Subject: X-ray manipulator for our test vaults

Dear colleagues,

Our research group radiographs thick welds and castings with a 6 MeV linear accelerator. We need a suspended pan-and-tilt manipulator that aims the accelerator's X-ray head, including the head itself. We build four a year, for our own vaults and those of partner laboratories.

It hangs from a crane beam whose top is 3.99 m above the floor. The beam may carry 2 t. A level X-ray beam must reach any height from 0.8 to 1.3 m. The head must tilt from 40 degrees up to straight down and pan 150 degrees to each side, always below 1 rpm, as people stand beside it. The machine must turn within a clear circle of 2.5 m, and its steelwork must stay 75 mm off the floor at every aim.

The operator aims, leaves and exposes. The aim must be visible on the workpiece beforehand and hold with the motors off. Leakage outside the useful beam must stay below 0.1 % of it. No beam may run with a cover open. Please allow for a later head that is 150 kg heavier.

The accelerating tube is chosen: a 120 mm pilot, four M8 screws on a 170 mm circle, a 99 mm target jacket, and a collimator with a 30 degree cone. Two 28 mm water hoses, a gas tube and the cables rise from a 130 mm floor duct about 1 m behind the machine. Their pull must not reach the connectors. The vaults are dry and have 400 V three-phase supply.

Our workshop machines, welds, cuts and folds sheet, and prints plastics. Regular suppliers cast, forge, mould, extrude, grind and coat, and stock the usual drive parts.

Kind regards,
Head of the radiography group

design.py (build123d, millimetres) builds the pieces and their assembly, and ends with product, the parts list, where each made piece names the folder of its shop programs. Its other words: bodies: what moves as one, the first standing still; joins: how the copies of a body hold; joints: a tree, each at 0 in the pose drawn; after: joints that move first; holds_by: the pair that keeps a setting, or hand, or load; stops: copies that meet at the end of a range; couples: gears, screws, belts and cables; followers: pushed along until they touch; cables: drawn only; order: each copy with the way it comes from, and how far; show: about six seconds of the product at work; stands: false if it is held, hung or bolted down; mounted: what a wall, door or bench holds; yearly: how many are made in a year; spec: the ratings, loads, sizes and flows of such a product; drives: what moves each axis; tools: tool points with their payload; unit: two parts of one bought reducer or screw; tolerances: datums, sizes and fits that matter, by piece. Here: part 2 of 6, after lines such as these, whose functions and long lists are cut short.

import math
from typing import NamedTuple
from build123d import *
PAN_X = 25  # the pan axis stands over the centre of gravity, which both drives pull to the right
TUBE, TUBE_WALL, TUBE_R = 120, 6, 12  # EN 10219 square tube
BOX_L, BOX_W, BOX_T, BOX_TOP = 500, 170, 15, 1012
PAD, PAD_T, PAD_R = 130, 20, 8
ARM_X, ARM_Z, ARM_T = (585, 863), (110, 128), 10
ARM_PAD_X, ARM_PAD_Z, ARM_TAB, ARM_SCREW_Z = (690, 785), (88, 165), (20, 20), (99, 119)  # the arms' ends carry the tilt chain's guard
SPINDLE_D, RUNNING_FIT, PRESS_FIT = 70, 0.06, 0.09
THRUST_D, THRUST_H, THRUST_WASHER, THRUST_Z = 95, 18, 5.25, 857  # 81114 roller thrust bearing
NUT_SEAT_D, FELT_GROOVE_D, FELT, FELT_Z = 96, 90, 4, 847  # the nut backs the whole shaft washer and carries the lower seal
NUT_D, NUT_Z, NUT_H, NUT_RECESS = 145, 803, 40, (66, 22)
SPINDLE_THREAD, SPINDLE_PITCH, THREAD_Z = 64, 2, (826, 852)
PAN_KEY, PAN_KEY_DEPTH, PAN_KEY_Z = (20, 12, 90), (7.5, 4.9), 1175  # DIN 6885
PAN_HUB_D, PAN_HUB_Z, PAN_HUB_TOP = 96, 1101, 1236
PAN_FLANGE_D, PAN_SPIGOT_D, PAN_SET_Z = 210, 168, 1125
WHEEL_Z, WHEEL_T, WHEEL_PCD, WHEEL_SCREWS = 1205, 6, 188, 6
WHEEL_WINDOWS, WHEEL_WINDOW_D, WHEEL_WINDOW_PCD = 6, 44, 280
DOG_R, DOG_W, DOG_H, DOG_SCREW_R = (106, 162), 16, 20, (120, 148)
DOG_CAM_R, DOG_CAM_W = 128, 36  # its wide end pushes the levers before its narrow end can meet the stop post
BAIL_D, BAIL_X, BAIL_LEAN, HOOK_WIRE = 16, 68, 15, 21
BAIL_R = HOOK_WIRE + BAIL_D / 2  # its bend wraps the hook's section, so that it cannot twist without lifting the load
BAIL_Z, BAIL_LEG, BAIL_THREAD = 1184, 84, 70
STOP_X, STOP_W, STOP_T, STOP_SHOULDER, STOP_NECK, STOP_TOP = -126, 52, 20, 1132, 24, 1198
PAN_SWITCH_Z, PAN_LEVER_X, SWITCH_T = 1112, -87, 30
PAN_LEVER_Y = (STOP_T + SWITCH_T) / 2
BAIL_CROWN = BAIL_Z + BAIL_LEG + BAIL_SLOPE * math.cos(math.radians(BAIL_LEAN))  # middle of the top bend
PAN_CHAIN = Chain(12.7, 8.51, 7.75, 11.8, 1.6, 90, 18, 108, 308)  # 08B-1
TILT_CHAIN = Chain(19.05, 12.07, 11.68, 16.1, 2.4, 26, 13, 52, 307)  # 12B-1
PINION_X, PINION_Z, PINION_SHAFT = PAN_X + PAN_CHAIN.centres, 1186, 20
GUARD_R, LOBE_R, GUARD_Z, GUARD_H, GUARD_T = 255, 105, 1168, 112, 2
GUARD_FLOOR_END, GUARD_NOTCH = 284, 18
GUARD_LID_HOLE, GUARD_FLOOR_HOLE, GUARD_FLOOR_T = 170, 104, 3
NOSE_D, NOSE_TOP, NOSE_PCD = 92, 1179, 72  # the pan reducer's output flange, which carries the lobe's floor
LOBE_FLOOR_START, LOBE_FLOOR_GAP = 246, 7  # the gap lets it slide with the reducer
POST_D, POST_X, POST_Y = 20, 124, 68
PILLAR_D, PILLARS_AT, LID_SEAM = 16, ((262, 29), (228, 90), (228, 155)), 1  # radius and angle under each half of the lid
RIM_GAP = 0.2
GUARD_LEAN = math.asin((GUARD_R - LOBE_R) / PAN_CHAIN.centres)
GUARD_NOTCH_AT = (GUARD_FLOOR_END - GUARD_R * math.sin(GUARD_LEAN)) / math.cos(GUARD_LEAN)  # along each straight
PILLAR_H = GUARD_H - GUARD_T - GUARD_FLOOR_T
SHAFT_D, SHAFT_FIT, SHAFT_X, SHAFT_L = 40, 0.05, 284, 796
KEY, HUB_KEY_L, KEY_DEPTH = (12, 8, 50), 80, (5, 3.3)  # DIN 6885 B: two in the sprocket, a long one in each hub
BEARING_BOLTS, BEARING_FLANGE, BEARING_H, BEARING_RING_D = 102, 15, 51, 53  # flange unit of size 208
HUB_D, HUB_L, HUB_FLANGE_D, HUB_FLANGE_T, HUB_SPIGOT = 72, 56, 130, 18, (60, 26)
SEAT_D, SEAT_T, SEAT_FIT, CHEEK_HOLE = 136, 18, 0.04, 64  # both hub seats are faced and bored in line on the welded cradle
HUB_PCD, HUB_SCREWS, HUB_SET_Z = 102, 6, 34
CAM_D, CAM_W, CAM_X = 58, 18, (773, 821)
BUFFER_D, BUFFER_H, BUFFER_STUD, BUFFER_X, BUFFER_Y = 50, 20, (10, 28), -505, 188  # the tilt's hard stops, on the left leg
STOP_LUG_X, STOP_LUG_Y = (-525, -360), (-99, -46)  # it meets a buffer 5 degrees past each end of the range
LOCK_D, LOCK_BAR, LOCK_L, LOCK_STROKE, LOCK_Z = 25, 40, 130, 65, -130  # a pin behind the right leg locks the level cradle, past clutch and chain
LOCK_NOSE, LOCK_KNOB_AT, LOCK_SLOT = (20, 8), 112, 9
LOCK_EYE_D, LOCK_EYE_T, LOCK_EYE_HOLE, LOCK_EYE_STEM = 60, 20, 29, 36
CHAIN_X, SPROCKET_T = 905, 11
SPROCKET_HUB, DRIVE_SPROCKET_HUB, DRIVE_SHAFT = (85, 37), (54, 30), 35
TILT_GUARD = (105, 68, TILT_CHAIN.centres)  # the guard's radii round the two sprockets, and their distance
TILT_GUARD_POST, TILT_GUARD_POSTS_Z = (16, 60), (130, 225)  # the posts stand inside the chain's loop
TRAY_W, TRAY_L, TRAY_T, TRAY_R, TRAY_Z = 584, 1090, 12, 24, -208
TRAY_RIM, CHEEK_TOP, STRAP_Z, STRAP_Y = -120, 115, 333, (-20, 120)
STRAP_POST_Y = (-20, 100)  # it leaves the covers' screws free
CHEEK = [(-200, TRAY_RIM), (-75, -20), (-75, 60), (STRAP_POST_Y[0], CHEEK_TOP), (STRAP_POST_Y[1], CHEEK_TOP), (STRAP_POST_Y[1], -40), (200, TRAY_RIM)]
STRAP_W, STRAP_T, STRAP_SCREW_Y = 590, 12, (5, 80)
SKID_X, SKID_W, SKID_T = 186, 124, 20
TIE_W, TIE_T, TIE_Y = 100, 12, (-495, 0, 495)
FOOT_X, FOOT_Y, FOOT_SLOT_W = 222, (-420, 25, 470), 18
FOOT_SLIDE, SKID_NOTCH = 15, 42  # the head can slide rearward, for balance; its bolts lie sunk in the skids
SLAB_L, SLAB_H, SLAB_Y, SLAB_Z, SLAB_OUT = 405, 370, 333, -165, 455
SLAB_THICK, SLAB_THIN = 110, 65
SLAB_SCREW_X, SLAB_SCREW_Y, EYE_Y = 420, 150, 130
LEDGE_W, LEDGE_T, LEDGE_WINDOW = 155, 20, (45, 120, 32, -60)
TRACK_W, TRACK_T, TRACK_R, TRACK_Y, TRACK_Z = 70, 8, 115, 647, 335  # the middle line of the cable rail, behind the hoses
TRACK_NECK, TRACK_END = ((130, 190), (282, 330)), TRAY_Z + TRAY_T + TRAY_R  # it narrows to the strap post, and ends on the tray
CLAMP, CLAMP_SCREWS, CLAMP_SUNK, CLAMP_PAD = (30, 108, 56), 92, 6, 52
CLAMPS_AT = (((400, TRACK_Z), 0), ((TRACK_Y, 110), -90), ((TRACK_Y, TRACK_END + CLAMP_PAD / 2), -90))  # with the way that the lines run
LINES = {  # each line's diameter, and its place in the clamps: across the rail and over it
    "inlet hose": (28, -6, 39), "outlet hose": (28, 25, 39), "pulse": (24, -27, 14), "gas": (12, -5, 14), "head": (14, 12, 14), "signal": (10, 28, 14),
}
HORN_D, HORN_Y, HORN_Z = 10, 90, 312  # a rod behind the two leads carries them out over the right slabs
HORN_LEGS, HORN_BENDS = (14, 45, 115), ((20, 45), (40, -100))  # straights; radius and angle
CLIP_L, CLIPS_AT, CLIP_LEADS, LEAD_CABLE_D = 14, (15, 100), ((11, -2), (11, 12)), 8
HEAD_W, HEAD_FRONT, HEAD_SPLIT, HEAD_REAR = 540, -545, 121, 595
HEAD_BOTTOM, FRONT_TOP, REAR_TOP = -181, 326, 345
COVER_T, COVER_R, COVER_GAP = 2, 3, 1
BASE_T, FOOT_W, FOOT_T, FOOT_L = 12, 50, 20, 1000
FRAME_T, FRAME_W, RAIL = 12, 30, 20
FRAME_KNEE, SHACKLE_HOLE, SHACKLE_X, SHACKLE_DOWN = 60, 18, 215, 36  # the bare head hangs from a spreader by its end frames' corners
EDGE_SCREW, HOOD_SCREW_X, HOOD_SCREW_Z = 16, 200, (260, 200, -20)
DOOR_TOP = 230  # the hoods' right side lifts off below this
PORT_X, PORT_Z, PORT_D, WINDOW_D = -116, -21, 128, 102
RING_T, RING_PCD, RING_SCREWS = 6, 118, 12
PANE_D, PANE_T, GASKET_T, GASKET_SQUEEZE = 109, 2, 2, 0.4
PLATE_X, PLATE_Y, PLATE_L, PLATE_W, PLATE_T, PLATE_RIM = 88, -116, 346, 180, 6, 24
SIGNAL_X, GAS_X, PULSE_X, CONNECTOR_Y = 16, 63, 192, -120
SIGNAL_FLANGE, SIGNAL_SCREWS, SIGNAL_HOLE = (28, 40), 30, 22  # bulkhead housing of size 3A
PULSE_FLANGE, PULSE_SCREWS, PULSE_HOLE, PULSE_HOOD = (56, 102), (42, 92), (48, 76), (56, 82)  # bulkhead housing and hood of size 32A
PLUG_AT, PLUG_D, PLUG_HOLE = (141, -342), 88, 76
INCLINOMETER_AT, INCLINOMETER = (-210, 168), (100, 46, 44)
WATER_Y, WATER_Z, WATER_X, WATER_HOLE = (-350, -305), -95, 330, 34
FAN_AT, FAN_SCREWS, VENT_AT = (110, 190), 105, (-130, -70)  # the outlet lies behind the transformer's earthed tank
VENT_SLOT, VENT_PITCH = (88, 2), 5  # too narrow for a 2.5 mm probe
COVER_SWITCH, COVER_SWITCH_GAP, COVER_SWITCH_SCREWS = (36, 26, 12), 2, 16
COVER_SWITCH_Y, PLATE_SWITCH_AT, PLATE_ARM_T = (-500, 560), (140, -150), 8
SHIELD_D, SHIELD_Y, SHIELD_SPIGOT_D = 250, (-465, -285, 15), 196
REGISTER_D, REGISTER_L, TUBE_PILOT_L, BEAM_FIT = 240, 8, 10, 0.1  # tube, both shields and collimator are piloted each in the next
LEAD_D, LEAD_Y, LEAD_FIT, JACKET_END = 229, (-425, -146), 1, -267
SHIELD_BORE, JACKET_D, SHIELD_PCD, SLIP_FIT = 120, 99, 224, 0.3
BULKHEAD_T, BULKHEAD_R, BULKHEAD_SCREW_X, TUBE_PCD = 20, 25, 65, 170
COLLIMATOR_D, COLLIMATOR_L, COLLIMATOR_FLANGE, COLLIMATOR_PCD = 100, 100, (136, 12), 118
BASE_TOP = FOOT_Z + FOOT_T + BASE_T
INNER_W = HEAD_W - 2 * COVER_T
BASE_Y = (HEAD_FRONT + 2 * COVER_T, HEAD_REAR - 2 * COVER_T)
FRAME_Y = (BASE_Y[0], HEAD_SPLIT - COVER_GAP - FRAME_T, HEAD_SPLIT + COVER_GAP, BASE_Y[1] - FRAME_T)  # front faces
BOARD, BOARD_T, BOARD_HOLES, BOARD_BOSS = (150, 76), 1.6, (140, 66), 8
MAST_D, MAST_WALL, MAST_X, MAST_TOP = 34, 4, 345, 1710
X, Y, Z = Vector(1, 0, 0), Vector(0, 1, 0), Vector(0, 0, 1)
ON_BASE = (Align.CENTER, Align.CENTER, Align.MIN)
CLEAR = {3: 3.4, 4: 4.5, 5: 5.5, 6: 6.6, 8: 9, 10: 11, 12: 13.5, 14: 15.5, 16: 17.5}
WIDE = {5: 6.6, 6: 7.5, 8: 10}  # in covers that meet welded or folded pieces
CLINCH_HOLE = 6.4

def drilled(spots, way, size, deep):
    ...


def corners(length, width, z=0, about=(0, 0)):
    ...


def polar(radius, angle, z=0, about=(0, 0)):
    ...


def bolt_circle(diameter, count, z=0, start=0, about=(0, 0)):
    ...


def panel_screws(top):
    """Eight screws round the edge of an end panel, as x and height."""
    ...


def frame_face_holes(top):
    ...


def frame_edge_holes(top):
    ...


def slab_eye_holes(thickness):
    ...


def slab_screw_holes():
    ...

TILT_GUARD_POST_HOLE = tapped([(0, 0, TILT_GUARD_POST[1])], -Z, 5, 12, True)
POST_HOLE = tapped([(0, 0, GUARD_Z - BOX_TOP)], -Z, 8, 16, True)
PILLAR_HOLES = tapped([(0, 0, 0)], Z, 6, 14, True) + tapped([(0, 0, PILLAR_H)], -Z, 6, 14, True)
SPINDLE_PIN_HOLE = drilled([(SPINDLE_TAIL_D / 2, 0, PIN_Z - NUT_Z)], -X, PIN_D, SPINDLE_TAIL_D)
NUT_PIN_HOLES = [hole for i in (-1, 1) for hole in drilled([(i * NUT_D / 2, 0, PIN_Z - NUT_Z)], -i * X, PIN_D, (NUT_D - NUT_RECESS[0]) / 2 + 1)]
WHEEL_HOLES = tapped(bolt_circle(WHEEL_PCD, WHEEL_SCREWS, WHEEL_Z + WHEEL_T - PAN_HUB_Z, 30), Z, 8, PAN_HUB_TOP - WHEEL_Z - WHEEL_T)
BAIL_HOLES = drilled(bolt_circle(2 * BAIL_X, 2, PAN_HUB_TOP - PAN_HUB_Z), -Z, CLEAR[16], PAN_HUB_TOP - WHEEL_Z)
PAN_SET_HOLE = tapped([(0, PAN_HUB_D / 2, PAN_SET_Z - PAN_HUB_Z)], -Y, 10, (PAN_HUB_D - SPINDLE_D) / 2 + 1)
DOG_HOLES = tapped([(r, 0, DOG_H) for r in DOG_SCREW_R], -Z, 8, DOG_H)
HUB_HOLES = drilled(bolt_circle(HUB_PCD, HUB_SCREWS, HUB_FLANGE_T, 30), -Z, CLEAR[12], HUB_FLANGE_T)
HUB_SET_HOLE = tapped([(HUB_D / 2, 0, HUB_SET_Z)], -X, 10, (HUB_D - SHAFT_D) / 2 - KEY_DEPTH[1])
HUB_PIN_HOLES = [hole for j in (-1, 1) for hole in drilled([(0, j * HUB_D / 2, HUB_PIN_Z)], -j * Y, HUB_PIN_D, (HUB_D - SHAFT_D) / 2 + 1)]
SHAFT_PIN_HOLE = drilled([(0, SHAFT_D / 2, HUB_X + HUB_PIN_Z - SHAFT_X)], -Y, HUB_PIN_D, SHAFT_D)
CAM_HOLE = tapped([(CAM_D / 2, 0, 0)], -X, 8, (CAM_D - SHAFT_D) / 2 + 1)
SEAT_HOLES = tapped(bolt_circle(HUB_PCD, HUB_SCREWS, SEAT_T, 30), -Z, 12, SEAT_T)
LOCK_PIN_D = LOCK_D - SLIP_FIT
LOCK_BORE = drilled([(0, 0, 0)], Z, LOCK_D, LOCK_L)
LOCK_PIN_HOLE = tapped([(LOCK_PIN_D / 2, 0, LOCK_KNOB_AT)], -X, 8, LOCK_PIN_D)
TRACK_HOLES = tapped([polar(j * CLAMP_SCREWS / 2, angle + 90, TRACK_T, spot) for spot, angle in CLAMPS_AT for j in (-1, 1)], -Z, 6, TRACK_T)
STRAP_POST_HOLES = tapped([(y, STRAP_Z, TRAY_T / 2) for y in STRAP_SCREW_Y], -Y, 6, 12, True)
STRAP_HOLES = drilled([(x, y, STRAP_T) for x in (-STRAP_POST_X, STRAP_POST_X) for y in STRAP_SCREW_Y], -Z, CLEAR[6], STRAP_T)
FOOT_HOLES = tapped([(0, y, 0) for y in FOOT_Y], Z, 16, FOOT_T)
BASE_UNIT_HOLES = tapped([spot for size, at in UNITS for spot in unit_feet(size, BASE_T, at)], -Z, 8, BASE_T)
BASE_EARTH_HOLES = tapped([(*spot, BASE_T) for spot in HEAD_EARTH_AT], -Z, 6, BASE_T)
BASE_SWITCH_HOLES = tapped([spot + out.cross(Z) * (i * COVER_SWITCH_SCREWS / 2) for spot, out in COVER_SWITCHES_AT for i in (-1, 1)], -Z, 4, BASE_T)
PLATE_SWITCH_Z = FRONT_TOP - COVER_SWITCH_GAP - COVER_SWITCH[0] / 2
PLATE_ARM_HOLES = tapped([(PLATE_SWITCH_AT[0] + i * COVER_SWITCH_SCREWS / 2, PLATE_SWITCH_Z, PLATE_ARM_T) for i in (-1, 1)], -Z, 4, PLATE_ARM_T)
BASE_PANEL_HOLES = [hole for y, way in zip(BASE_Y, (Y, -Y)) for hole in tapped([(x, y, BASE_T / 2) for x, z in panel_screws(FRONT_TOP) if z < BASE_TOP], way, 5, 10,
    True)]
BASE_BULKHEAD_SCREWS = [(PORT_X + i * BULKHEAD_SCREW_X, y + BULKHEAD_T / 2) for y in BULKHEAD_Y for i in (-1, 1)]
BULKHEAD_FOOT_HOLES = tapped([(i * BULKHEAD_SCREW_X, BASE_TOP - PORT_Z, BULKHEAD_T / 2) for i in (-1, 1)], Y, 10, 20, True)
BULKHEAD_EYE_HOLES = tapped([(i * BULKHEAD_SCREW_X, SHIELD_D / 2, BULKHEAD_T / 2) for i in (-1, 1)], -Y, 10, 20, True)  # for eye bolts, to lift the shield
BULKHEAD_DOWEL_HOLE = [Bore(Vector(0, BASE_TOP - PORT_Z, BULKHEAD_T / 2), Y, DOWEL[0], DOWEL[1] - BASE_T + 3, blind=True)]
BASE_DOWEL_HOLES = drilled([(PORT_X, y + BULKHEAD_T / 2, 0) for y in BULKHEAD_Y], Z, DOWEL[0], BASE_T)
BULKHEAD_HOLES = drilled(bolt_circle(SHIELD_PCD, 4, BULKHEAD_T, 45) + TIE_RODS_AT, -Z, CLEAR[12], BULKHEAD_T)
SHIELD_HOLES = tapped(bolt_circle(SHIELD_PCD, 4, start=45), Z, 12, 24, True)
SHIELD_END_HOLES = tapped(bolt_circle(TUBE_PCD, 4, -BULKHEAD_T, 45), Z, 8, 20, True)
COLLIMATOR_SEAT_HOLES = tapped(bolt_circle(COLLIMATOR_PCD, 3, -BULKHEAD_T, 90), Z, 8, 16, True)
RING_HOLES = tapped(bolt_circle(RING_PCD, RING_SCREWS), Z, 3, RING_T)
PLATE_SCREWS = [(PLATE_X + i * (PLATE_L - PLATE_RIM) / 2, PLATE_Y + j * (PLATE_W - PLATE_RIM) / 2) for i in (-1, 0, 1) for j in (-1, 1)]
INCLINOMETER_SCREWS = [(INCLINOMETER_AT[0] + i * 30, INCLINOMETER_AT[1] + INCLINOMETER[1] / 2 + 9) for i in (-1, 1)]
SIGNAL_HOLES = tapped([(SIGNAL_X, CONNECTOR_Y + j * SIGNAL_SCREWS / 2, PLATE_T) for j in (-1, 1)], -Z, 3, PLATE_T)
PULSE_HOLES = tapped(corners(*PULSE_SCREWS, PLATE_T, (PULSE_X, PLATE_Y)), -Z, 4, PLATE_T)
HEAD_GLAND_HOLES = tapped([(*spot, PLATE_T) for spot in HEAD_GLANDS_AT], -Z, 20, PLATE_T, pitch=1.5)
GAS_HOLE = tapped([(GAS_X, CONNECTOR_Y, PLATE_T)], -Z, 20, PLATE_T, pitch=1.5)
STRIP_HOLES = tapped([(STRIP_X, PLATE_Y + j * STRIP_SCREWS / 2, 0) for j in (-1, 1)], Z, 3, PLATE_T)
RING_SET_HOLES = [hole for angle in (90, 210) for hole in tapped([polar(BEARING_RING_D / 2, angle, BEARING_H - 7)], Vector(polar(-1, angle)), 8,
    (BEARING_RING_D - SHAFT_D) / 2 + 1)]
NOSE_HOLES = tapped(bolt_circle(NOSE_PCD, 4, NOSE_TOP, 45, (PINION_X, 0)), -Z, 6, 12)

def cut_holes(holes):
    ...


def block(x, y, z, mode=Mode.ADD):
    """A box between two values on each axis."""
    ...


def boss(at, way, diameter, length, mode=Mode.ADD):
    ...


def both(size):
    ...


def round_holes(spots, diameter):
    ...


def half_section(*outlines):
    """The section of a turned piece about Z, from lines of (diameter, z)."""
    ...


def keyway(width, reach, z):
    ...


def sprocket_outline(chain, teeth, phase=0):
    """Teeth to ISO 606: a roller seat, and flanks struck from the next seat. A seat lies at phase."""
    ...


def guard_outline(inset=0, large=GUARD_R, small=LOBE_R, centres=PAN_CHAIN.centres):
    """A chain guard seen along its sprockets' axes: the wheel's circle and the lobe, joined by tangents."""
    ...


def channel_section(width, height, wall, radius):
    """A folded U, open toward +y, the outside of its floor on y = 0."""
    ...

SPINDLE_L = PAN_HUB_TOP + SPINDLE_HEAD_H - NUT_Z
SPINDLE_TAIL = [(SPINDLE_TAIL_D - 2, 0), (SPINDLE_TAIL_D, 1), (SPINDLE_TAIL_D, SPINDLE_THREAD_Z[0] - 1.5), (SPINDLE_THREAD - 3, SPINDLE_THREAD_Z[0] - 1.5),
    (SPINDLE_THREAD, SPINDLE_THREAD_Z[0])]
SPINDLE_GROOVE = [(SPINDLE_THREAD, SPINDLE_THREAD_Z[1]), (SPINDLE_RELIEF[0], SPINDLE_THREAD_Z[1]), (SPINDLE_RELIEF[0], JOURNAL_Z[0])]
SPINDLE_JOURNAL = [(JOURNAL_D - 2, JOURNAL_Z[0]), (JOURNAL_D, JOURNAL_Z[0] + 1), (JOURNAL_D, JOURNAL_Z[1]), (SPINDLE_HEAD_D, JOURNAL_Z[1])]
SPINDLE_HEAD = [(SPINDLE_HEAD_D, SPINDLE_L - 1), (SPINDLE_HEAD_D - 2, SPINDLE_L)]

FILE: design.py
def make_spindle():
    with BuildPart() as spindle:
        revolve(half_section([(0, 0)], SPINDLE_TAIL, SPINDLE_GROOVE, SPINDLE_JOURNAL, SPINDLE_HEAD, [(0, SPINDLE_L)]), Axis.Z)
        with BuildSketch(Plane.YZ.offset(SPINDLE_D / 2 - PAN_KEY_DEPTH[0])):
            with Locations((0, PAN_KEY_Z - NUT_Z)):
                SlotOverall(PAN_KEY[2], PAN_KEY[0], rotation=90)
        extrude(amount=PAN_KEY[1], mode=Mode.SUBTRACT)
        cut_holes(SPINDLE_PIN_HOLE)
    return spindle.part


NUT_L = THRUST_Z - NUT_Z
NUT_OUTSIDE = [(NUT_D - 6, 0), (NUT_D, 3), (NUT_D, NUT_H - 1), (NUT_D - 2, NUT_H), (NUT_SEAT_D, NUT_H), (NUT_SEAT_D, NUT_L - 0.5), (NUT_SEAT_D - 1, NUT_L)]
FELT_SEAT = (FELT_Z - NUT_Z, FELT_Z + FELT - NUT_Z)
NUT_RECESS_BORE = [(NUT_RECESS[0] + 2, 0), (NUT_RECESS[0], 1), (NUT_RECESS[0], NUT_RECESS[1])]


def make_spindle_nut():
    with BuildPart() as nut:
        revolve(half_section(NUT_OUTSIDE, [(SPINDLE_THREAD, NUT_L), (SPINDLE_THREAD, NUT_RECESS[1])], NUT_RECESS_BORE[::-1]), Axis.Z)
        revolve(half_section([(FELT_GROOVE_D, z) for z in FELT_SEAT], [(NUT_D, z) for z in FELT_SEAT[::-1]]), Axis.Z, mode=Mode.SUBTRACT)
        cut_holes(NUT_PIN_HOLES)
    return nut.part


PAN_HUB_L, WHEEL_SEAT = PAN_HUB_TOP - PAN_HUB_Z, WHEEL_Z - PAN_HUB_Z
PAN_HUB_NECK = [(PAN_HUB_D - 4, 0), (PAN_HUB_D, 2), (PAN_HUB_D, WHEEL_SEAT), (PAN_SPIGOT_D - SLIP_FIT - 2, WHEEL_SEAT), (PAN_SPIGOT_D - SLIP_FIT, WHEEL_SEAT + 1),
    (PAN_SPIGOT_D - SLIP_FIT, WHEEL_SEAT + WHEEL_T), (PAN_FLANGE_D, WHEEL_SEAT + WHEEL_T)]
PAN_HUB_RIM = [(PAN_FLANGE_D, PAN_HUB_L - 1), (PAN_FLANGE_D - 2, PAN_HUB_L)]
PAN_HUB_BORE = [(SPINDLE_D + 2, PAN_HUB_L), (SPINDLE_D, PAN_HUB_L - 1), (SPINDLE_D, 2), (SPINDLE_D + 4, 0)]


def make_lifting_hub():
    """The bail lifts it against the spindle's head; the fixed pan wheel hangs under its flange."""
    with BuildPart() as hub:
        revolve(half_section(PAN_HUB_NECK, PAN_HUB_RIM, PAN_HUB_BORE), Axis.Z)
        keyway(PAN_KEY[0], SPINDLE_D / 2 + PAN_KEY_DEPTH[1], (0, PAN_HUB_L))
        cut_holes(WHEEL_HOLES + BAIL_HOLES + PAN_SET_HOLE)
    return hub.part


def make_pan_wheel():
    with BuildPart() as wheel:
        with BuildSketch():
            add(sprocket_outline(PAN_CHAIN, PAN_CHAIN.large))
            Circle(PAN_SPIGOT_D / 2, mode=Mode.SUBTRACT)
            round_holes([tuple(hole.at) for hole in WHEEL_HOLES + DOG_HOLES], CLEAR[8])
            round_holes(bolt_circle(WHEEL_WINDOW_PCD, WHEEL_WINDOWS, start=30), WHEEL_WINDOW_D)
        extrude(amount=WHEEL_T)
    return wheel.part


def make_trip_dog():
    with BuildPart() as dog:
        block(DOG_R, both(DOG_W), (0, DOG_H))
        block((DOG_R[0], DOG_CAM_R), both(DOG_CAM_W), (0, DOG_H))
        fillet(dog.edges().filter_by(Axis.Z).filter_by_position(Axis.X, DOG_CAM_R - 1, DOG_CAM_R + 1), 3)
        cut_holes(DOG_HOLES)
    return dog.part


def make_bail():
    lean = math.radians(BAIL_LEAN)
    knee, apex = BAIL_LEG + BAIL_R * math.tan(lean / 2), BAIL_CROWN - BAIL_Z + BAIL_R / math.sin(lean)
    with BuildPart() as bail:
        with BuildLine(Plane.XZ) as path:
            FilletPolyline((-BAIL_X, 0), (-BAIL_X, knee), (0, apex), (BAIL_X, knee), (BAIL_X, 0), radius=BAIL_R)
        with BuildSketch():
            with Locations((-BAIL_X, 0)):
                Circle(BAIL_D / 2)
        sweep(path=path.line)
    return bail.part


# ---------------------------------------------------------------- Chain guard
GUARD_POSTS = corners(2 * POST_X, 2 * POST_Y, about=(-PAN_X, 0))
GUARD_PILLARS = [polar(radius, j * angle) for j in (1, -1) for radius, angle in PILLARS_AT]


def make_guard_post():
    with BuildPart() as post:
        Cylinder(POST_D / 2, GUARD_Z - BOX_TOP, align=ON_BASE)
        cut_holes(POST_HOLE)
    return post.part


def make_guard_pillar():
    with BuildPart() as pillar:
        Cylinder(PILLAR_D / 2, PILLAR_H, align=ON_BASE)
        cut_holes(PILLAR_HOLES)
    return pillar.part


def make_guard_floor():
    with BuildPart() as floor:
        with BuildSketch():
            add(guard_outline(GUARD_T + RIM_GAP))
            with Locations((GUARD_FLOOR_END, 0)):
                Rectangle(GUARD_R, 2 * GUARD_R, align=(Align.MIN, Align.CENTER), mode=Mode.SUBTRACT)
            Circle(GUARD_FLOOR_HOLE / 2, mode=Mode.SUBTRACT)
            round_holes([(PAN_CHAIN.centres, 0)], NOSE_D + 2 * LOBE_FLOOR_GAP)
            with Locations(((STOP_X - STOP_NECK / 2 + PAN_LEVER_X) / 2 - PAN_X, 0)):
                RectangleRounded(PAN_LEVER_X - STOP_X + STOP_NECK + 4, 2 * PAN_LEVER_Y + 12, 3, mode=Mode.SUBTRACT)
            round_holes(GUARD_POSTS, WIDE[8])
            round_holes(GUARD_PILLARS, CLEAR[6])
        extrude(amount=GUARD_FLOOR_T)
    return floor.part


def make_lobe_floor():
    """Shuts the lobe from below, where the chain runs onto the pinion."""
    with BuildPart() as floor:
        with BuildSketch():
            add(guard_outline(LOBE_FLOOR_GAP))
            with Locations((LOBE_FLOOR_START, 0)):
                Rectangle(3 * GUARD_R, 2 * GUARD_R, align=(Align.MAX, Align.CENTER), mode=Mode.SUBTRACT)
            round_holes([(PAN_CHAIN.centres, 0)], PINION_SHAFT + 10)
            round_holes([(hole.at.X - PAN_X, hole.at.Y) for hole in NOSE_HOLES], CLEAR[6])
        extrude(amount=GUARD_FLOOR_T)
    return floor.part


def make_guard_rim():
    """A rolled strip with one seam, welded round the floor; it is cut away over the reducer."""
    along, out = Vector(math.cos(GUARD_LEAN), -math.sin(GUARD_LEAN)), Vector(math.sin(GUARD_LEAN), math.cos(GUARD_LEAN))
    step = out * GUARD_R + along * GUARD_NOTCH_AT
    edge = [step - out * 10, step + out * 10, Vector(PAN_CHAIN.centres + 2 * LOBE_R, step.Y + 10)]
    with BuildPart() as rim:
        with BuildSketch():
            add(guard_outline())
            add(guard_outline(GUARD_T), mode=Mode.SUBTRACT)
        extrude(amount=GUARD_H - GUARD_T)
        with BuildSketch():
            Polygon(*[(p.X, -p.Y) for p in edge], *[(p.X, p.Y) for p in edge[::-1]], align=None)
        extrude(amount=GUARD_NOTCH, mode=Mode.SUBTRACT)
    return rim.part


def make_guard_lid():
    """One of two like halves, which come off past the bail while the machine hangs"""
    with BuildPart() as lid:
        with BuildSketch():
            add(guard_outline())
            with Locations((0, LID_SEAM / 2)):
                Rectangle(4 * GUARD_R, 2 * GUARD_R, align=(Align.CENTER, Align.MAX), mode=Mode.SUBTRACT)
            Circle(GUARD_LID_HOLE / 2, mode=Mode.SUBTRACT)
            round_holes(GUARD_PILLARS, WIDE[6])
        extrude(amount=GUARD_T)
    return lid.part


def make_tilt_guard_back():
    """Shuts the tilt chain from behind. Its upper hole lets the drive slide to tension the chain, and the reducer's nose covers it"""
    with BuildPart() as back:
        with BuildSketch():
            add(guard_outline(0, *TILT_GUARD))
            round_holes([(0, 0)], SPROCKET_HUB[0] + 10)
            round_holes([(TILT_CHAIN.centres, 0)], DRIVE_SPROCKET_HUB[0] + 14)
            round_holes([(z, i * (TUBE + ARM_T) / 2) for z in ARM_SCREW_Z for i in (-1, 1)], WIDE[5])
        extrude(amount=GUARD_FLOOR_T)
    return back.part


def make_tilt_guard_post():
    with BuildPart() as post:
        Cylinder(TILT_GUARD_POST[0] / 2, TILT_GUARD_POST[1], align=ON_BASE)
        cut_holes(TILT_GUARD_POST_HOLE)
    return post.part


def make_tilt_guard_rim():
    """A rolled strip, welded to the cover; it ends 1 short of the back."""
    with BuildPart() as rim:
        with BuildSketch():
            add(guard_outline(0, *TILT_GUARD))
            add(guard_outline(GUARD_T, *TILT_GUARD), mode=Mode.SUBTRACT)
        extrude(amount=TILT_GUARD_POST[1] - 1)
    return rim.part


def make_tilt_guard_cover():
    """The trunnion shaft passes through it."""
    with BuildPart() as cover:
        with BuildSketch():
            add(guard_outline(0, *TILT_GUARD))
            round_holes([(0, 0)], SHAFT_D + 6)
            round_holes([(z, 0) for z in TILT_GUARD_POSTS_Z], WIDE[5])
        extrude(amount=GUARD_T)
    return cover.part


# ---------------------------------------------------------------- Tilt joint
TRUNNION_D = SHAFT_D - SHAFT_FIT
KEY_FLOOR = SHAFT_D / 2 - KEY_DEPTH[0]
SPROCKET_KEY_X = CHAIN_X - SPROCKET_HUB[1] / 2


def make_trunnion_shaft():
    with BuildPart() as shaft:
        Cylinder(TRUNNION_D / 2, SHAFT_L, align=ON_BASE)
        chamfer(shaft.edges().filter_by(GeomType.CIRCLE), 1)
        block((KEY_FLOOR, SHAFT_D), both(KEY[0]), (0, SHAFT_L), Mode.SUBTRACT)
        with BuildSketch(Plane.YZ.offset(-KEY_FLOOR)):  # for the sprocket's second key
            with Locations((0, SPROCKET_KEY_X - SHAFT_X)):
                SlotCenterToCenter(KEY[2], KEY[0], rotation=90)
        extrude(amount=-KEY[1], mode=Mode.SUBTRACT)
        cut_holes(SHAFT_PIN_HOLE)
    return shaft.part


PILOT_D = HUB_SPIGOT[0] - SEAT_FIT
HUB_PILOT = [(PILOT_D - 2, -HUB_SPIGOT[1]), (PILOT_D, 1 - HUB_SPIGOT[1]), (PILOT_D, 0), (HUB_FLANGE_D, 0)]
HUB_BOSS = [(HUB_FLANGE_D, HUB_FLANGE_T - 1), (HUB_FLANGE_D - 2, HUB_FLANGE_T), (HUB_D, HUB_FLANGE_T), (HUB_D, HUB_L - 2), (HUB_D - 4, HUB_L)]
HUB_BORE = [(SHAFT_D + 2, HUB_L), (SHAFT_D, HUB_L - 1), (SHAFT_D, -HUB_SPIGOT[1])]


def make_shaft_hub():
    with BuildPart() as hub:
        revolve(half_section(HUB_PILOT, HUB_BOSS, HUB_BORE), Axis.Z)
        keyway(KEY[0], SHAFT_D / 2 + KEY_DEPTH[1], (-HUB_SPIGOT[1], HUB_L))
        cut_holes(HUB_HOLES + HUB_SET_HOLE + HUB_PIN_HOLES)
    return hub.part


CAM_OUTSIDE = [(CAM_D, -CAM_W / 2), (CAM_D, CAM_W / 2 - 1), (CAM_D - 2, CAM_W / 2)]
CAM_BORE = [(SHAFT_D + 2, CAM_W / 2), (SHAFT_D, CAM_W / 2 - 1), (SHAFT_D, -CAM_W / 2)]


def make_cam_collar():
    """The head of its clamp screw trips a limit switch."""
    with BuildPart() as collar:
        revolve(half_section(CAM_OUTSIDE, CAM_BORE), Axis.Z)
        cut_holes(CAM_HOLE)
    return collar.part


LOCK_SLOT_ENDS = (LOCK_KNOB_AT - LOCK_STROKE + (LOCK_SLOT - 8) / 2, LOCK_KNOB_AT - (LOCK_SLOT - 8) / 2)


def make_lock_sleeve():
    """The ends of its slot stop the knob's stud, and the knob clamps on its face."""
    with BuildPart() as sleeve:
        Box(LOCK_BAR, LOCK_BAR, LOCK_L, align=ON_BASE)
        cut_holes(LOCK_BORE)
        with BuildSketch(Plane.YZ):
            with Locations((0, sum(LOCK_SLOT_ENDS) / 2)):
                SlotCenterToCenter(LOCK_SLOT_ENDS[1] - LOCK_SLOT_ENDS[0], LOCK_SLOT, rotation=90)
        extrude(amount=LOCK_BAR, mode=Mode.SUBTRACT)
    return sleeve.part


LOCK_PIN_TIP = [(LOCK_NOSE[0], 0), (LOCK_PIN_D, LOCK_NOSE[1])]
LOCK_PIN_TAIL = [(LOCK_PIN_D, LOCK_L - 1), (LOCK_PIN_D - 2, LOCK_L)]


def make_lock_pin():
    """It is pushed into the cradle's eye before a slab or the head is taken off or put on."""
    with BuildPart() as pin:
        revolve(half_section([(0, 0)], LOCK_PIN_TIP, LOCK_PIN_TAIL, [(0, LOCK_L)]), Axis.Z)
        cut_holes(LOCK_PIN_HOLE)
    return pin.part


def make_lock_eye():
    """It stands on the nose of the right lug; its origin is its hole."""
    with BuildPart() as eye:
        with BuildSketch():
            Circle(LOCK_EYE_D / 2)
            Rectangle(LOCK_EYE_STEM, LOCK_Z - SLAB_Z, align=(Align.CENTER, Align.MAX))
            Circle(LOCK_EYE_HOLE / 2, mode=Mode.SUBTRACT)
        extrude(amount=LOCK_EYE_T)
    return eye.part


# ---------------------------------------------------------------- Cradle
def make_cradle_tray():
    with BuildPart() as tray:
        with BuildSketch(Plane.XZ):
            with Locations((0, TRAY_Z)):
                add(channel_section(TRAY_W, CHEEK_TOP - TRAY_Z, TRAY_T, TRAY_R))
        extrude(amount=TRAY_L / 2, both=True)
        with BuildSketch(Plane.YZ):
            Polygon((-TRAY_L, TRAY_RIM), *CHEEK, (TRAY_L, TRAY_RIM), (TRAY_L, TRAY_L), (-TRAY_L, TRAY_L), align=None)
            Circle(CHEEK_HOLE / 2)
            with PolarLocations(HUB_PCD / 2, HUB_SCREWS, 30):
                Circle(CLEAR[12] / 2)
        extrude(amount=TRAY_W, both=True, mode=Mode.SUBTRACT)
        with BuildSketch(Plane.XY.offset(TRAY_Z)):
            with Locations(*[(i * FOOT_X, y + FOOT_SLIDE / 2) for i in (-1, 1) for y in FOOT_Y]):
                SlotCenterToCenter(FOOT_SLIDE, FOOT_SLOT_W, rotation=90)
        extrude(amount=TRAY_T, mode=Mode.SUBTRACT)
    return tray.part


def make_hub_seat():
    with BuildPart() as seat:
        Cylinder(SEAT_D / 2, SEAT_T, align=ON_BASE)
        Hole(HUB_SPIGOT[0] / 2)
        chamfer(seat.edges().filter_by(GeomType.CIRCLE).group_by(Axis.Z)[-1].sort_by(SortBy.RADIUS)[0], 1)
        cut_holes(SEAT_HOLES)
    return seat.part


def make_strap_post():
    """Welded on top of the tray's cheek."""
    with BuildPart() as post:
        block(STRAP_POST_Y, (CHEEK_TOP, STRAP_Z), (0, TRAY_T))
        cut_holes(STRAP_POST_HOLES)
    return post.part


def make_cradle_skid():
    with BuildPart() as skid:
        with BuildSketch():
            RectangleRounded(SKID_W, TRAY_L, 3)
            with Locations(*[(FOOT_X - SKID_X - SKID_NOTCH / 2, y + FOOT_SLIDE / 2) for y in FOOT_Y]):
                RectangleRounded(SKID_W, SKID_NOTCH + FOOT_SLIDE, 15, align=(Align.MIN, Align.CENTER), mode=Mode.SUBTRACT)
        extrude(amount=SKID_T)
    return skid.part


def make_cradle_tie():
    with BuildPart() as tie:
        Box(2 * SKID_X - SKID_W, TIE_W, TIE_T, align=ON_BASE)
    return tie.part


def make_slab_ledge():
    """Its edge on x = 0 is welded to the tray."""
    width, length, x, y = LEDGE_WINDOW
    with BuildPart() as ledge:
        with BuildSketch():
            Rectangle(LEDGE_W, SLAB_L, align=(Align.MIN, Align.CENTER))
            with Locations((x + 10, y)):
                RectangleRounded(width, length, 10, mode=Mode.SUBTRACT)
            round_holes([(SLAB_SCREW_X - TRAY_W / 2, i * SLAB_SCREW_Y) for i in (-1, 1)], CLEAR[16])
        extrude(amount=LEDGE_T / 2, both=True)
    return ledge.part


def make_stop_lug():
    """Welded between the two ledges of a side. The left one's nose runs between the tilt buffers, the right one's carries the lock eye"""
    edge = -TRAY_W / 2 - LEDGE_W
    with BuildPart() as lug:
        block((edge, STOP_LUG_X[1]), both(2 * SLAB_Y - SLAB_L), (0, LEDGE_T))
        block((STOP_LUG_X[0], edge), STOP_LUG_Y, (0, LEDGE_T))
        fillet([corner for corner in lug.edges().filter_by(Axis.Z).filter_by_position(Axis.X, edge - 1, edge + 1) if abs(corner.center().Y) < -STOP_LUG_Y[0] + 1], 10)
    return lug.part

def make_cable_rail():
    """Welded to the right strap post and to the tray's rear end. It takes the pull of the hanging lines, and leads them round the head"""
    (neck, wide), (low, high), half = *TRACK_NECK, TRACK_W / 2
    outer, inner = (TRACK_Y + half, TRACK_Z + half), (TRACK_Y - half, TRACK_Z - half)
    with BuildPart() as rail:
        with BuildSketch() as outline:
            Polygon((STRAP_POST_Y[1], high), (STRAP_POST_Y[1], low), (neck, low), (wide, inner[1]), inner, (inner[0], TRAY_RIM), (TRAY_L / 2, TRAY_RIM),
                (TRAY_L / 2, TRACK_END), (outer[0], TRACK_END), outer, (wide, outer[1]), (neck, high), align=None)
            for corner, radius in ((outer, TRACK_R + half), (inner, TRACK_R - half)):
                fillet(outline.vertices().sort_by_distance(corner)[0], radius)
            with Locations(*[Location(spot, angle) for spot, angle in CLAMPS_AT]):
                RectangleRounded(CLAMP_PAD, CLAMP[1], 15)
        extrude(amount=TRACK_T)
        cut_holes(TRACK_HOLES)
    return rail.part


def horn_path():
    with BuildLine() as path:
        last = Line((0, 0), (HORN_LEGS[0], 0))
        for (radius, angle), leg in zip(HORN_BENDS, HORN_LEGS[1:]):
            bend = JernArc(last @ 1, last % 1, radius, angle)
            last = Line(bend @ 1, bend @ 1 + bend % 1 * leg)
    return path.line, last


def make_lead_guide():
    """Welded to the right strap post. The two leads from the leg are clipped to it, so that they flex only outside the slabs' sweep"""
    path, _ = horn_path()
    with BuildPart() as guide:
        with BuildSketch(Plane.YZ):
            Circle(HORN_D / 2)
        sweep(path=path)
    return guide.part


def make_head_strap():
    with BuildPart() as strap:
        block(both(STRAP_W), STRAP_Y, (0, STRAP_T))
        cut_holes(STRAP_HOLES)
    return strap.part


def slab(thickness):
    """A side shield that also trims the cradle; its outer face is z = 0."""
    with BuildPart() as plate:
        Box(SLAB_L, SLAB_H, thickness, align=(Align.CENTER, Align.MIN, Align.MIN))
        cut_holes(slab_eye_holes(thickness) + slab_screw_holes())
    return plate.part


def make_thick_slab():
    return slab(SLAB_THICK)


def make_thin_slab():
    return slab(SLAB_THIN)


# ---------------------------------------------------------------- X-ray head
def make_head_base():
    with BuildPart() as base:
        with BuildSketch():
            with Locations((0, sum(BASE_Y) / 2)):
                Rectangle(INNER_W, BASE_Y[1] - BASE_Y[0])
            round_holes(BASE_BULKHEAD_SCREWS, CLEAR[10])
            round_holes([(i * FOOT_X, y) for i in (-1, 1) for y in FOOT_Y], CLEAR[16])
        extrude(amount=BASE_T)
        cut_holes(BASE_UNIT_HOLES + BASE_PANEL_HOLES + BASE_EARTH_HOLES + BASE_SWITCH_HOLES + BASE_DOWEL_HOLES)
    return base.part


def make_head_foot():
    with BuildPart() as foot:
        block(both(FOOT_W), (FOOT_Y[1] - FOOT_L / 2, FOOT_Y[1] + FOOT_L / 2), (0, FOOT_T))
        cut_holes(FOOT_HOLES)
    return foot.part


def head_frame(top):
    inner, lintel = INNER_W / 2 - FRAME_W, top - COVER_T - FRAME_W
    side = [(inner, BASE_TOP), (inner, lintel - FRAME_KNEE), (inner - FRAME_KNEE, lintel)]
    with BuildPart() as frame:
        with BuildSketch() as outline:
            with Locations((0, BASE_TOP)):
                Rectangle(INNER_W, top - COVER_T - BASE_TOP, align=(Align.CENTER, Align.MIN))
            Polygon(*side, *[(-x, z) for x, z in side[::-1]], align=None, mode=Mode.SUBTRACT)
            fillet([v for v in outline.vertices() if v.Y > 0], 2 * COVER_R)
            round_holes([(i * SHACKLE_X, top - SHACKLE_DOWN) for i in (-1, 1)], SHACKLE_HOLE)
        extrude(amount=FRAME_T)
        cut_holes(frame_face_holes(top) + frame_edge_holes(top))
    return frame.part


def make_front_frame():
    return head_frame(FRONT_TOP)


def make_rear_frame():
    return head_frame(REAR_TOP)


FRONT_RAIL_L, REAR_RAIL_L = FRAME_Y[1] - FRAME_Y[0] - FRAME_T, FRAME_Y[3] - FRAME_Y[2] - FRAME_T


def make_front_rail():
    with BuildPart() as rail:
        Box(RAIL, RAIL, FRONT_RAIL_L, align=ON_BASE)
    return rail.part


def make_rear_rail():
    with BuildPart() as rail:
        Box(RAIL, RAIL, REAR_RAIL_L, align=ON_BASE)
    return rail.part


RAIL_X, RAIL_DOWN = (INNER_W - FRAME_W) / 2, 1.5 * FRAME_W


def make_plate_switch_arm():
    """Welded to the right front rail; it holds a cover switch under the connector plate"""
    x, z = PLATE_SWITCH_AT[0], FRONT_TOP - RAIL_DOWN
    with BuildPart() as arm:
        block((x, RAIL_X - RAIL / 2), (z - RAIL / 2, z + RAIL / 2), (0, PLATE_ARM_T))
        block((x - COVER_SWITCH_SCREWS, x + COVER_SWITCH_SCREWS), (z - RAIL / 2, PLATE_SWITCH_Z + 8), (0, PLATE_ARM_T))
        cut_holes(PLATE_ARM_HOLES)
    return arm.part


FRONT_HOOD_Y, REAR_HOOD_Y = (HEAD_FRONT, HEAD_SPLIT - COVER_GAP), (HEAD_SPLIT + COVER_GAP, HEAD_REAR)


def hood(top, span, frames):
    """The folded shell with its screw holes into two frames."""
    with BuildPart() as shell:
        with BuildSketch(Plane.XZ.offset(-span[1])):
            with Locations(Location((0, top), 180)):
                add(channel_section(HEAD_W, top - HEAD_BOTTOM, COVER_T, COVER_R))
        extrude(amount=span[1] - span[0])
        block((0, HEAD_W), span, (HEAD_BOTTOM, DOOR_TOP + COVER_GAP), Mode.SUBTRACT)
        for y in frames:
            cut_holes(drilled([(i * HOOD_SCREW_X, y + FRAME_T / 2, top) for i in (-1, 1)], -Z, WIDE[5], COVER_T))
            cut_holes(drilled([(HEAD_W / 2, y + FRAME_T / 2, z) for z in HOOD_SCREW_Z], -X, WIDE[5], HEAD_W))
    return shell.part


def make_front_hood():
    with BuildPart() as cover:
        add(hood(FRONT_TOP, FRONT_HOOD_Y, FRAME_Y[:2]))
        with BuildSketch(Plane.XY.offset(FRONT_TOP)):
            with Locations((PLATE_X, PLATE_Y)):
                RectangleRounded(PLATE_L - 2 * PLATE_RIM, PLATE_W - 2 * PLATE_RIM, 5)
            with Locations(*PLATE_SCREWS):
                Circle(CLINCH_HOLE / 2)
            with Locations(PLUG_AT):
                Circle(PLUG_HOLE / 2)
        extrude(amount=-COVER_T, mode=Mode.SUBTRACT)
    return cover.part


INCLINOMETER_LEAD = (INCLINOMETER_AT[0] + 30, INCLINOMETER_AT[1])


def make_rear_hood():
    with BuildPart() as cover:
        add(hood(REAR_TOP, REAR_HOOD_Y, FRAME_Y[2:]))
        cut_holes(drilled([(x, y, REAR_TOP) for x, y in INCLINOMETER_SCREWS], -Z, CLINCH_HOLE, COVER_T))
        cut_holes(drilled([(*INCLINOMETER_LEAD, REAR_TOP)], -Z, 16, COVER_T))
    return cover.part


def door(span, frames, ports=()):
    """Its notch lets it lift off over the hose couplings."""
    with BuildPart() as sheet:
        with BuildSketch():
            with Locations((sum(span) / 2, HEAD_BOTTOM)):
                RectangleRounded(span[1] - span[0], DOOR_TOP - HEAD_BOTTOM, COVER_R, align=(Align.CENTER, Align.MIN))
            round_holes([(y + FRAME_T / 2, z) for y in frames for z in HOOD_SCREW_Z if z < DOOR_TOP], WIDE[5])
            if ports:
                with Locations((sum(ports) / 2, WATER_Z + WATER_HOLE / 2)):
                    RectangleRounded(ports[1] - ports[0] + WATER_HOLE, DOOR_TOP, WATER_HOLE / 2, align=(Align.CENTER, Align.MAX), mode=Mode.SUBTRACT)
        extrude(amount=COVER_T)
    return sheet.part


def make_front_door():
    return door(FRONT_HOOD_Y, FRAME_Y[:2], WATER_Y)


def make_rear_door():
    return door(REAR_HOOD_Y, FRAME_Y[2:])


def panel_outline(top):
    with BuildSketch() as outline:
        with Locations((0, HEAD_BOTTOM)):
            RectangleRounded(INNER_W - 2 * COVER_GAP, top - COVER_T - COVER_GAP - HEAD_BOTTOM, COVER_R, align=(Align.CENTER, Align.MIN))
        round_holes(panel_screws(top), WIDE[5])
    return outline.sketch


def make_front_panel():
    with BuildPart() as panel:
        with BuildSketch():
            add(panel_outline(FRONT_TOP))
            round_holes([(PORT_X, PORT_Z)], WINDOW_D)
            round_holes(bolt_circle(RING_PCD, RING_SCREWS, about=(PORT_X, PORT_Z)), CLEAR[3])
        extrude(amount=COVER_T)
    return panel.part


def make_rear_panel():
    """With the fan's grille and the air outlet"""
    with BuildPart() as panel:
        with BuildSketch():
            add(panel_outline(REAR_TOP))
            round_holes(corners(FAN_SCREWS, FAN_SCREWS, about=FAN_AT), CLEAR[4])
            with Locations(FAN_AT):
                with GridLocations(0, VENT_PITCH, 1, 21):
                    SlotOverall(*VENT_SLOT, mode=Mode.SUBTRACT)
            with Locations(VENT_AT):
                with GridLocations(100, VENT_PITCH, 2, 21):
                    SlotOverall(*VENT_SLOT, mode=Mode.SUBTRACT)
        extrude(amount=COVER_T)
    return panel.part


RING_OUTSIDE = [(PORT_D, 0), (PORT_D, RING_T)]
PANE_SEAT = PANE_T + GASKET_T - GASKET_SQUEEZE
RING_BORE = [(WINDOW_D, RING_T), (WINDOW_D, PANE_SEAT), (PANE_D + 1, PANE_SEAT), (PANE_D + 1, 0)]


def make_port_ring():
    with BuildPart() as ring:
        revolve(half_section(RING_OUTSIDE, RING_BORE), Axis.Z)
        cut_holes(RING_HOLES)
    return ring.part


def make_port_window():
    with BuildPart() as pane:
        Cylinder(PANE_D / 2, PANE_T, align=ON_BASE)
    return pane.part


def make_port_gasket():
    with BuildPart() as gasket:
        Cylinder(PANE_D / 2, GASKET_T, align=ON_BASE)
        Hole(WINDOW_D / 2)
    return gasket.part


def make_connector_plate():
    """The site's lines end on it; it lifts off with the terminal strip, so that no door need be opened to connect them."""
    with BuildPart() as plate:
        with BuildSketch():
            with Locations((PLATE_X, PLATE_Y)):
                RectangleRounded(PLATE_L, PLATE_W, 3)
            round_holes(PLATE_SCREWS, WIDE[5])
            round_holes([(SIGNAL_X, CONNECTOR_Y)], SIGNAL_HOLE)
            with Locations((PULSE_X, PLATE_Y)):
                RectangleRounded(*PULSE_HOLE, 3, mode=Mode.SUBTRACT)
        extrude(amount=PLATE_T)
        cut_holes(SIGNAL_HOLES + PULSE_HOLES + HEAD_GLAND_HOLES + GAS_HOLE + STRIP_HOLES)
    return plate.part


def bulkhead_outline(allowance=0):
    with BuildSketch() as outline:
        RectangleRounded(SHIELD_D, SHIELD_D, BULKHEAD_R)
        Rectangle(SHIELD_D, PORT_Z - BASE_TOP + allowance, align=(Align.CENTER, Align.MAX))
        Circle(SHIELD_SPIGOT_D / 2, mode=Mode.SUBTRACT)
    return outline.sketch


def make_shield_bulkhead():
    """Its foot is milled square, and is dowelled to the base once the beam lies on the port."""
    with BuildPart() as bulkhead:
        extrude(bulkhead_outline(), amount=BULKHEAD_T)
        cut_holes(BULKHEAD_HOLES + BULKHEAD_FOOT_HOLES + BULKHEAD_EYE_HOLES + BULKHEAD_DOWEL_HOLE)
    return bulkhead.part


# The two steel shields hold the lead sleeve round the target, and the tungsten collimator ahead of it; under 0.1 % of the beam leaks
TARGET_SHIELD_L, TUBE_SHIELD_L = SHIELD_Y[1] - SHIELD_Y[0], SHIELD_Y[2] - SHIELD_Y[1]
COLLIMATOR_SEAT = COLLIMATOR_L - COLLIMATOR_FLANGE[1] - BULKHEAD_T
SHIELD_SPIGOT = [(SHIELD_SPIGOT_D - 2 * SLIP_FIT - 2, -BULKHEAD_T), (SHIELD_SPIGOT_D - 2 * SLIP_FIT, 1 - BULKHEAD_T), (SHIELD_SPIGOT_D - 2 * SLIP_FIT, 0), (SHIELD_D, 0)]
TARGET_SHIELD_END, LEAD_ROOM_D, REGISTER_PILOT_D = TARGET_SHIELD_L + REGISTER_L, LEAD_D + LEAD_FIT, REGISTER_D - BEAM_FIT
TARGET_LEAD_FLOOR, TUBE_LEAD_FLOOR = LEAD_Y[0] - SHIELD_Y[0], SHIELD_Y[2] - LEAD_Y[1] - LEAD_FIT / 2
TARGET_SHIELD_REGISTER = [(SHIELD_D, TARGET_SHIELD_L), (REGISTER_PILOT_D, TARGET_SHIELD_L), (REGISTER_PILOT_D, TARGET_SHIELD_END - 1),
    (REGISTER_PILOT_D - 2, TARGET_SHIELD_END)]
TARGET_SHIELD_RECESS = [(LEAD_ROOM_D + 2, TARGET_SHIELD_END), (LEAD_ROOM_D, TARGET_SHIELD_END - 1), (LEAD_ROOM_D, TARGET_LEAD_FLOOR), (COLLIMATOR_D, TARGET_LEAD_FLOOR)]
TARGET_SHIELD_SEAT = [(COLLIMATOR_D + 2, -BULKHEAD_T), (COLLIMATOR_D, 1 - BULKHEAD_T)]


def make_target_shield():
    with BuildPart() as shield:
        revolve(half_section(SHIELD_SPIGOT, TARGET_SHIELD_REGISTER, TARGET_SHIELD_RECESS, TARGET_SHIELD_SEAT[::-1]), Axis.Z)
        cut_holes(SHIELD_HOLES + SHIELD_END_HOLES + COLLIMATOR_SEAT_HOLES)
    return shield.part


REGISTER_FLOOR = TUBE_SHIELD_L - REGISTER_L - 1
TUBE_SHIELD_RECESS = [(REGISTER_D + 2, TUBE_SHIELD_L), (REGISTER_D, TUBE_SHIELD_L - 1), (REGISTER_D, REGISTER_FLOOR), (LEAD_ROOM_D + 2, REGISTER_FLOOR),
    (LEAD_ROOM_D, REGISTER_FLOOR - 1), (LEAD_ROOM_D, TUBE_LEAD_FLOOR), (SHIELD_BORE, TUBE_LEAD_FLOOR)]
TUBE_SHIELD_SEAT = [(SHIELD_BORE + 2, -BULKHEAD_T), (SHIELD_BORE, 1 - BULKHEAD_T)]


def make_tube_shield():
    """The accelerating tube is piloted in its bore and screwed to its turned end."""
    with BuildPart() as shield:
        revolve(half_section(SHIELD_SPIGOT, [(SHIELD_D, TUBE_SHIELD_L)], TUBE_SHIELD_RECESS, TUBE_SHIELD_SEAT[::-1]), Axis.Z)
        cut_holes(SHIELD_HOLES + SHIELD_END_HOLES)
    return shield.part


def make_relay_board():
    with BuildPart() as board:
        with BuildSketch():
            Rectangle(*BOARD)
            round_holes(corners(*BOARD_HOLES), 3.2)
        extrude(amount=BOARD_T)
    return board.part


# ---------------------------------------------------------------- Bought: fasteners
def hex_socket(top, flats, depth):
    with BuildSketch(Plane.XY.offset(top)) as socket:
        RegularPolygon(flats / 2, 6, major_radius=False)
    extrude(socket.sketch, amount=-depth, mode=Mode.SUBTRACT)


def shank(size, length):
    return [(0, -length), (size - 1.2, -length), (size, 0.6 - length), (size, 0)]


def make_cap_screw(size, length):
    head, key = {3: (5.5, 2.5), 4: (7, 3), 5: (8.5, 4), 6: (10, 5), 8: (13, 6), 10: (16, 8), 12: (18, 10)}[size]
    with BuildPart() as screw:
        revolve(half_section(shank(size, length), [(head, 0), (head, 0.9 * size), (head - 0.2 * size, size), (0, size)]), Axis.Z)
        hex_socket(size, key, size / 2)
    return screw.part


def make_button_screw(size, length):
    head, height, key = {4: (7.6, 2.2, 2.5), 5: (9.5, 2.75, 3), 6: (10.5, 3.3, 4), 8: (14, 4.4, 5)}[size]
    with BuildPart() as screw:
        revolve(half_section(shank(size, length), [(head, 0), (head, 0.15 * height), (0.85 * head, 0.6 * height), (0.5 * head, height), (0, height)]), Axis.Z)
        hex_socket(height, key, 0.6 * height)
    return screw.part


def make_hex_bolt(size, length):
    flats, height = {5: (8, 3.5), 6: (10, 4), 8: (13, 5.3), 10: (16, 6.4), 12: (18, 7.5), 14: (21, 8.8), 16: (24, 10)}[size]
    with BuildPart() as bolt:
        with BuildSketch():
            RegularPolygon(flats / 2, 6, major_radius=False)
        extrude(amount=height)
        revolve(half_section(shank(size, length), [(0, 0)]), Axis.Z)
    return bolt.part


def make_set_screw(size, length):
    with BuildPart() as screw:
        revolve(half_section(shank(size, length), [(0, 0)]), Axis.Z)
        hex_socket(0, size / 2, 0.4 * size)
    return screw.part


def make_nut(size, flats, height):
    with BuildPart() as nut:
        with BuildSketch():
            RegularPolygon(flats / 2, 6, major_radius=False)
            Circle(size / 2, mode=Mode.SUBTRACT)
        extrude(amount=height)
    return nut.part


def make_lock_nut():
    """ISO 7040 M8."""
    with BuildPart() as nut:
        add(make_nut(8, 13, 6.8))
        revolve(half_section([(8, 6.8), (12.2, 6.8), (12.2, 8), (10.4, 9.2), (8, 9.2)]), Axis.Z)
    return nut.part


WASHER = {10: (10.5, 20, 2), 12: (13, 24, 2.5), 14: (15, 28, 2.5), 16: (17, 30.7, 3.4)}  # the last is a wedge-lock pair


def make_ring(bore, outside, height):
    with BuildPart() as ring:
        Cylinder(outside / 2, height, align=ON_BASE)
        Hole(bore / 2)
    return ring.part


def make_clinch_nut():
    with BuildPart() as nut:
        revolve(half_section([(5, -0.9), (CLINCH_HOLE, -0.9), (CLINCH_HOLE, 0), (8.7, 0), (8.7, 2), (5, 2)]), Axis.Z)
    return nut.part


def make_key(width, height, length, round_ends=True):
    """DIN 6885 A, or B with square ends: it lies along Z, on x = 0."""
    with BuildPart() as key:
        with BuildSketch(Plane.YZ):
            if round_ends:
                SlotOverall(length, width, rotation=90)
            else:
                Rectangle(width, length)
        extrude(amount=height)
    return key.part


def make_spring_pin(diameter, length):
    """ISO 8752, as it sits in its hole; drawn without its slit"""
    with BuildPart() as pin:
        Cylinder(diameter / 2, length)
        chamfer(pin.edges().filter_by(GeomType.CIRCLE), 1)
        Hole(0.3 * diameter)
    return pin.part


def make_rod(diameter, length, edge):
    """A dowel pin or a threaded rod, from z = 0 to its length."""
    with BuildPart() as rod:
        Cylinder(diameter / 2, abs(length), align=(Align.CENTER, Align.CENTER, Align.MIN if length > 0 else Align.MAX))
        chamfer(rod.edges().filter_by(GeomType.CIRCLE), edge)
    return rod.part


def make_star_knob():
    """DIN 6336, 40 across, with an M8 x 20 stud."""
    with BuildPart() as knob:
        revolve(half_section(shank(8, 20), [(18, 0), (18, 13), (40, 15), (40, 23), (34, 25), (0, 25)]), Axis.Z)
        with PolarLocations(22, 7):
            Cylinder(6, 25, align=ON_BASE, mode=Mode.SUBTRACT)
    return knob.part


def make_line_clamp():
    """The lines run along X. Its three layers stand 1 apart until the screws close them on the lines; it is drawn shut, as one"""
    screws = [(0, j * CLAMP_SCREWS / 2, CLAMP[2]) for j in (-1, 1)]
    with BuildPart() as clamp:
        Box(*CLAMP, align=ON_BASE)
        fillet(clamp.edges().filter_by(Axis.Z), 4)
        for diameter, across, over in LINES.values():
            boss((-CLAMP[0] / 2, across, over), X, diameter, CLAMP[0], Mode.SUBTRACT)
        cut_holes(drilled(screws, -Z, CLEAR[6], CLAMP[2]) + drilled(screws, -Z, 11, CLAMP_SUNK))
    return clamp.part


def make_lead_clip():
    """It grips the rod on Z and both leads; it is drawn shut"""
    with BuildPart() as clip:
        with BuildSketch():
            Circle(HORN_D / 2 + 3)
            SlotCenterPoint((Vector(CLIP_LEADS[0]) + Vector(CLIP_LEADS[1])) / 2, CLIP_LEADS[1], LEAD_CABLE_D + 6)
            Circle(HORN_D / 2, mode=Mode.SUBTRACT)
            round_holes(CLIP_LEADS, LEAD_CABLE_D)
        extrude(amount=CLIP_L / 2, both=True)
    return clip.part


def make_eye_bolt():
    """DIN 580 M8."""
    with BuildPart() as eye:
        revolve(half_section(shank(8, 13), [(20, 0), (20, 3), (14, 7), (0, 7)]), Axis.Z)
        with Locations((0, 0, 18.5)):
            Torus(14, 4, rotation=(90, 0, 0))
    return eye.part


def make_grease_nipple():
    with BuildPart() as nipple:
        with BuildSketch():
            RegularPolygon(4.5, 6, major_radius=False)
        extrude(amount=4)
        revolve(half_section(shank(8, 6), [(4.5, 0), (4.5, 7), (6.5, 8.5), (4, 11), (0, 11)]), Axis.Z)
    return nipple.part


def make_buffer():
    with BuildPart() as buffer:
        revolve(half_section(shank(*BUFFER_STUD), [(BUFFER_D, 0), (BUFFER_D, BUFFER_H - 2), (BUFFER_D - 4, BUFFER_H), (0, BUFFER_H)]), Axis.Z)
    return buffer.part


def make_tube_plug():
    """Its domed head keeps the lines off the drop tube's end; its ribs, sold 1 larger, are drawn as they sit"""
    bore = MAST_D - 2 * MAST_WALL
    with BuildPart() as plug:
        revolve(half_section([(0, -6), (MAST_D, -6), (MAST_D, 0), (bore, 0), (bore, 12), (bore - 2, 14), (bore - 5, 14), (bore - 5, -3), (0, -3)]), Axis.Z)
        fillet(plug.edges().group_by(Axis.Z)[0], 4)
    return plug.part


def make_gland():
    """M20 x 1.5; its seal closes on the cables."""
    with BuildPart() as gland:
        with BuildSketch():
            RegularPolygon(12, 6, major_radius=False)
        extrude(amount=16)
        revolve(half_section([(0, -8), (20, -8), (20, 16), (23, 16), (22, 22), (17, 26), (0, 26)]), Axis.Z)
        Hole(7.5)
    return gland.part


# ---------------------------------------------------------------- Bought: bearings and seals
def make_bearing_housing():
    with BuildPart() as housing:
        with BuildSketch():
            RectangleRounded(PAD, PAD, 14)
            round_holes(corners(BEARING_BOLTS, BEARING_BOLTS), 16)
        extrude(amount=BEARING_FLANGE)
        revolve(half_section([(0, BEARING_FLANGE), (112, BEARING_FLANGE), (106, 32), (98, 36), (0, 36)]), Axis.Z)
        revolve(half_section([(0, 0), (80, 0), (80, 10), (54, 10), (54, 14), (68.1, 14), (68.1, 28), (54, 28), (54, 32), (80, 32), (80, 36), (0, 36)]), Axis.Z,
            mode=Mode.SUBTRACT)
    return housing.part


def make_bearing_ring():
    with BuildPart() as ring:
        revolve(half_section([(SHAFT_D, 2), (BEARING_RING_D, 2), (BEARING_RING_D, 14.05), (68, 14.05), (68, 27.95), (BEARING_RING_D, 27.95), (BEARING_RING_D, BEARING_H),
            (SHAFT_D, BEARING_H)]), Axis.Z)
        cut_holes(RING_SET_HOLES)
    return ring.part
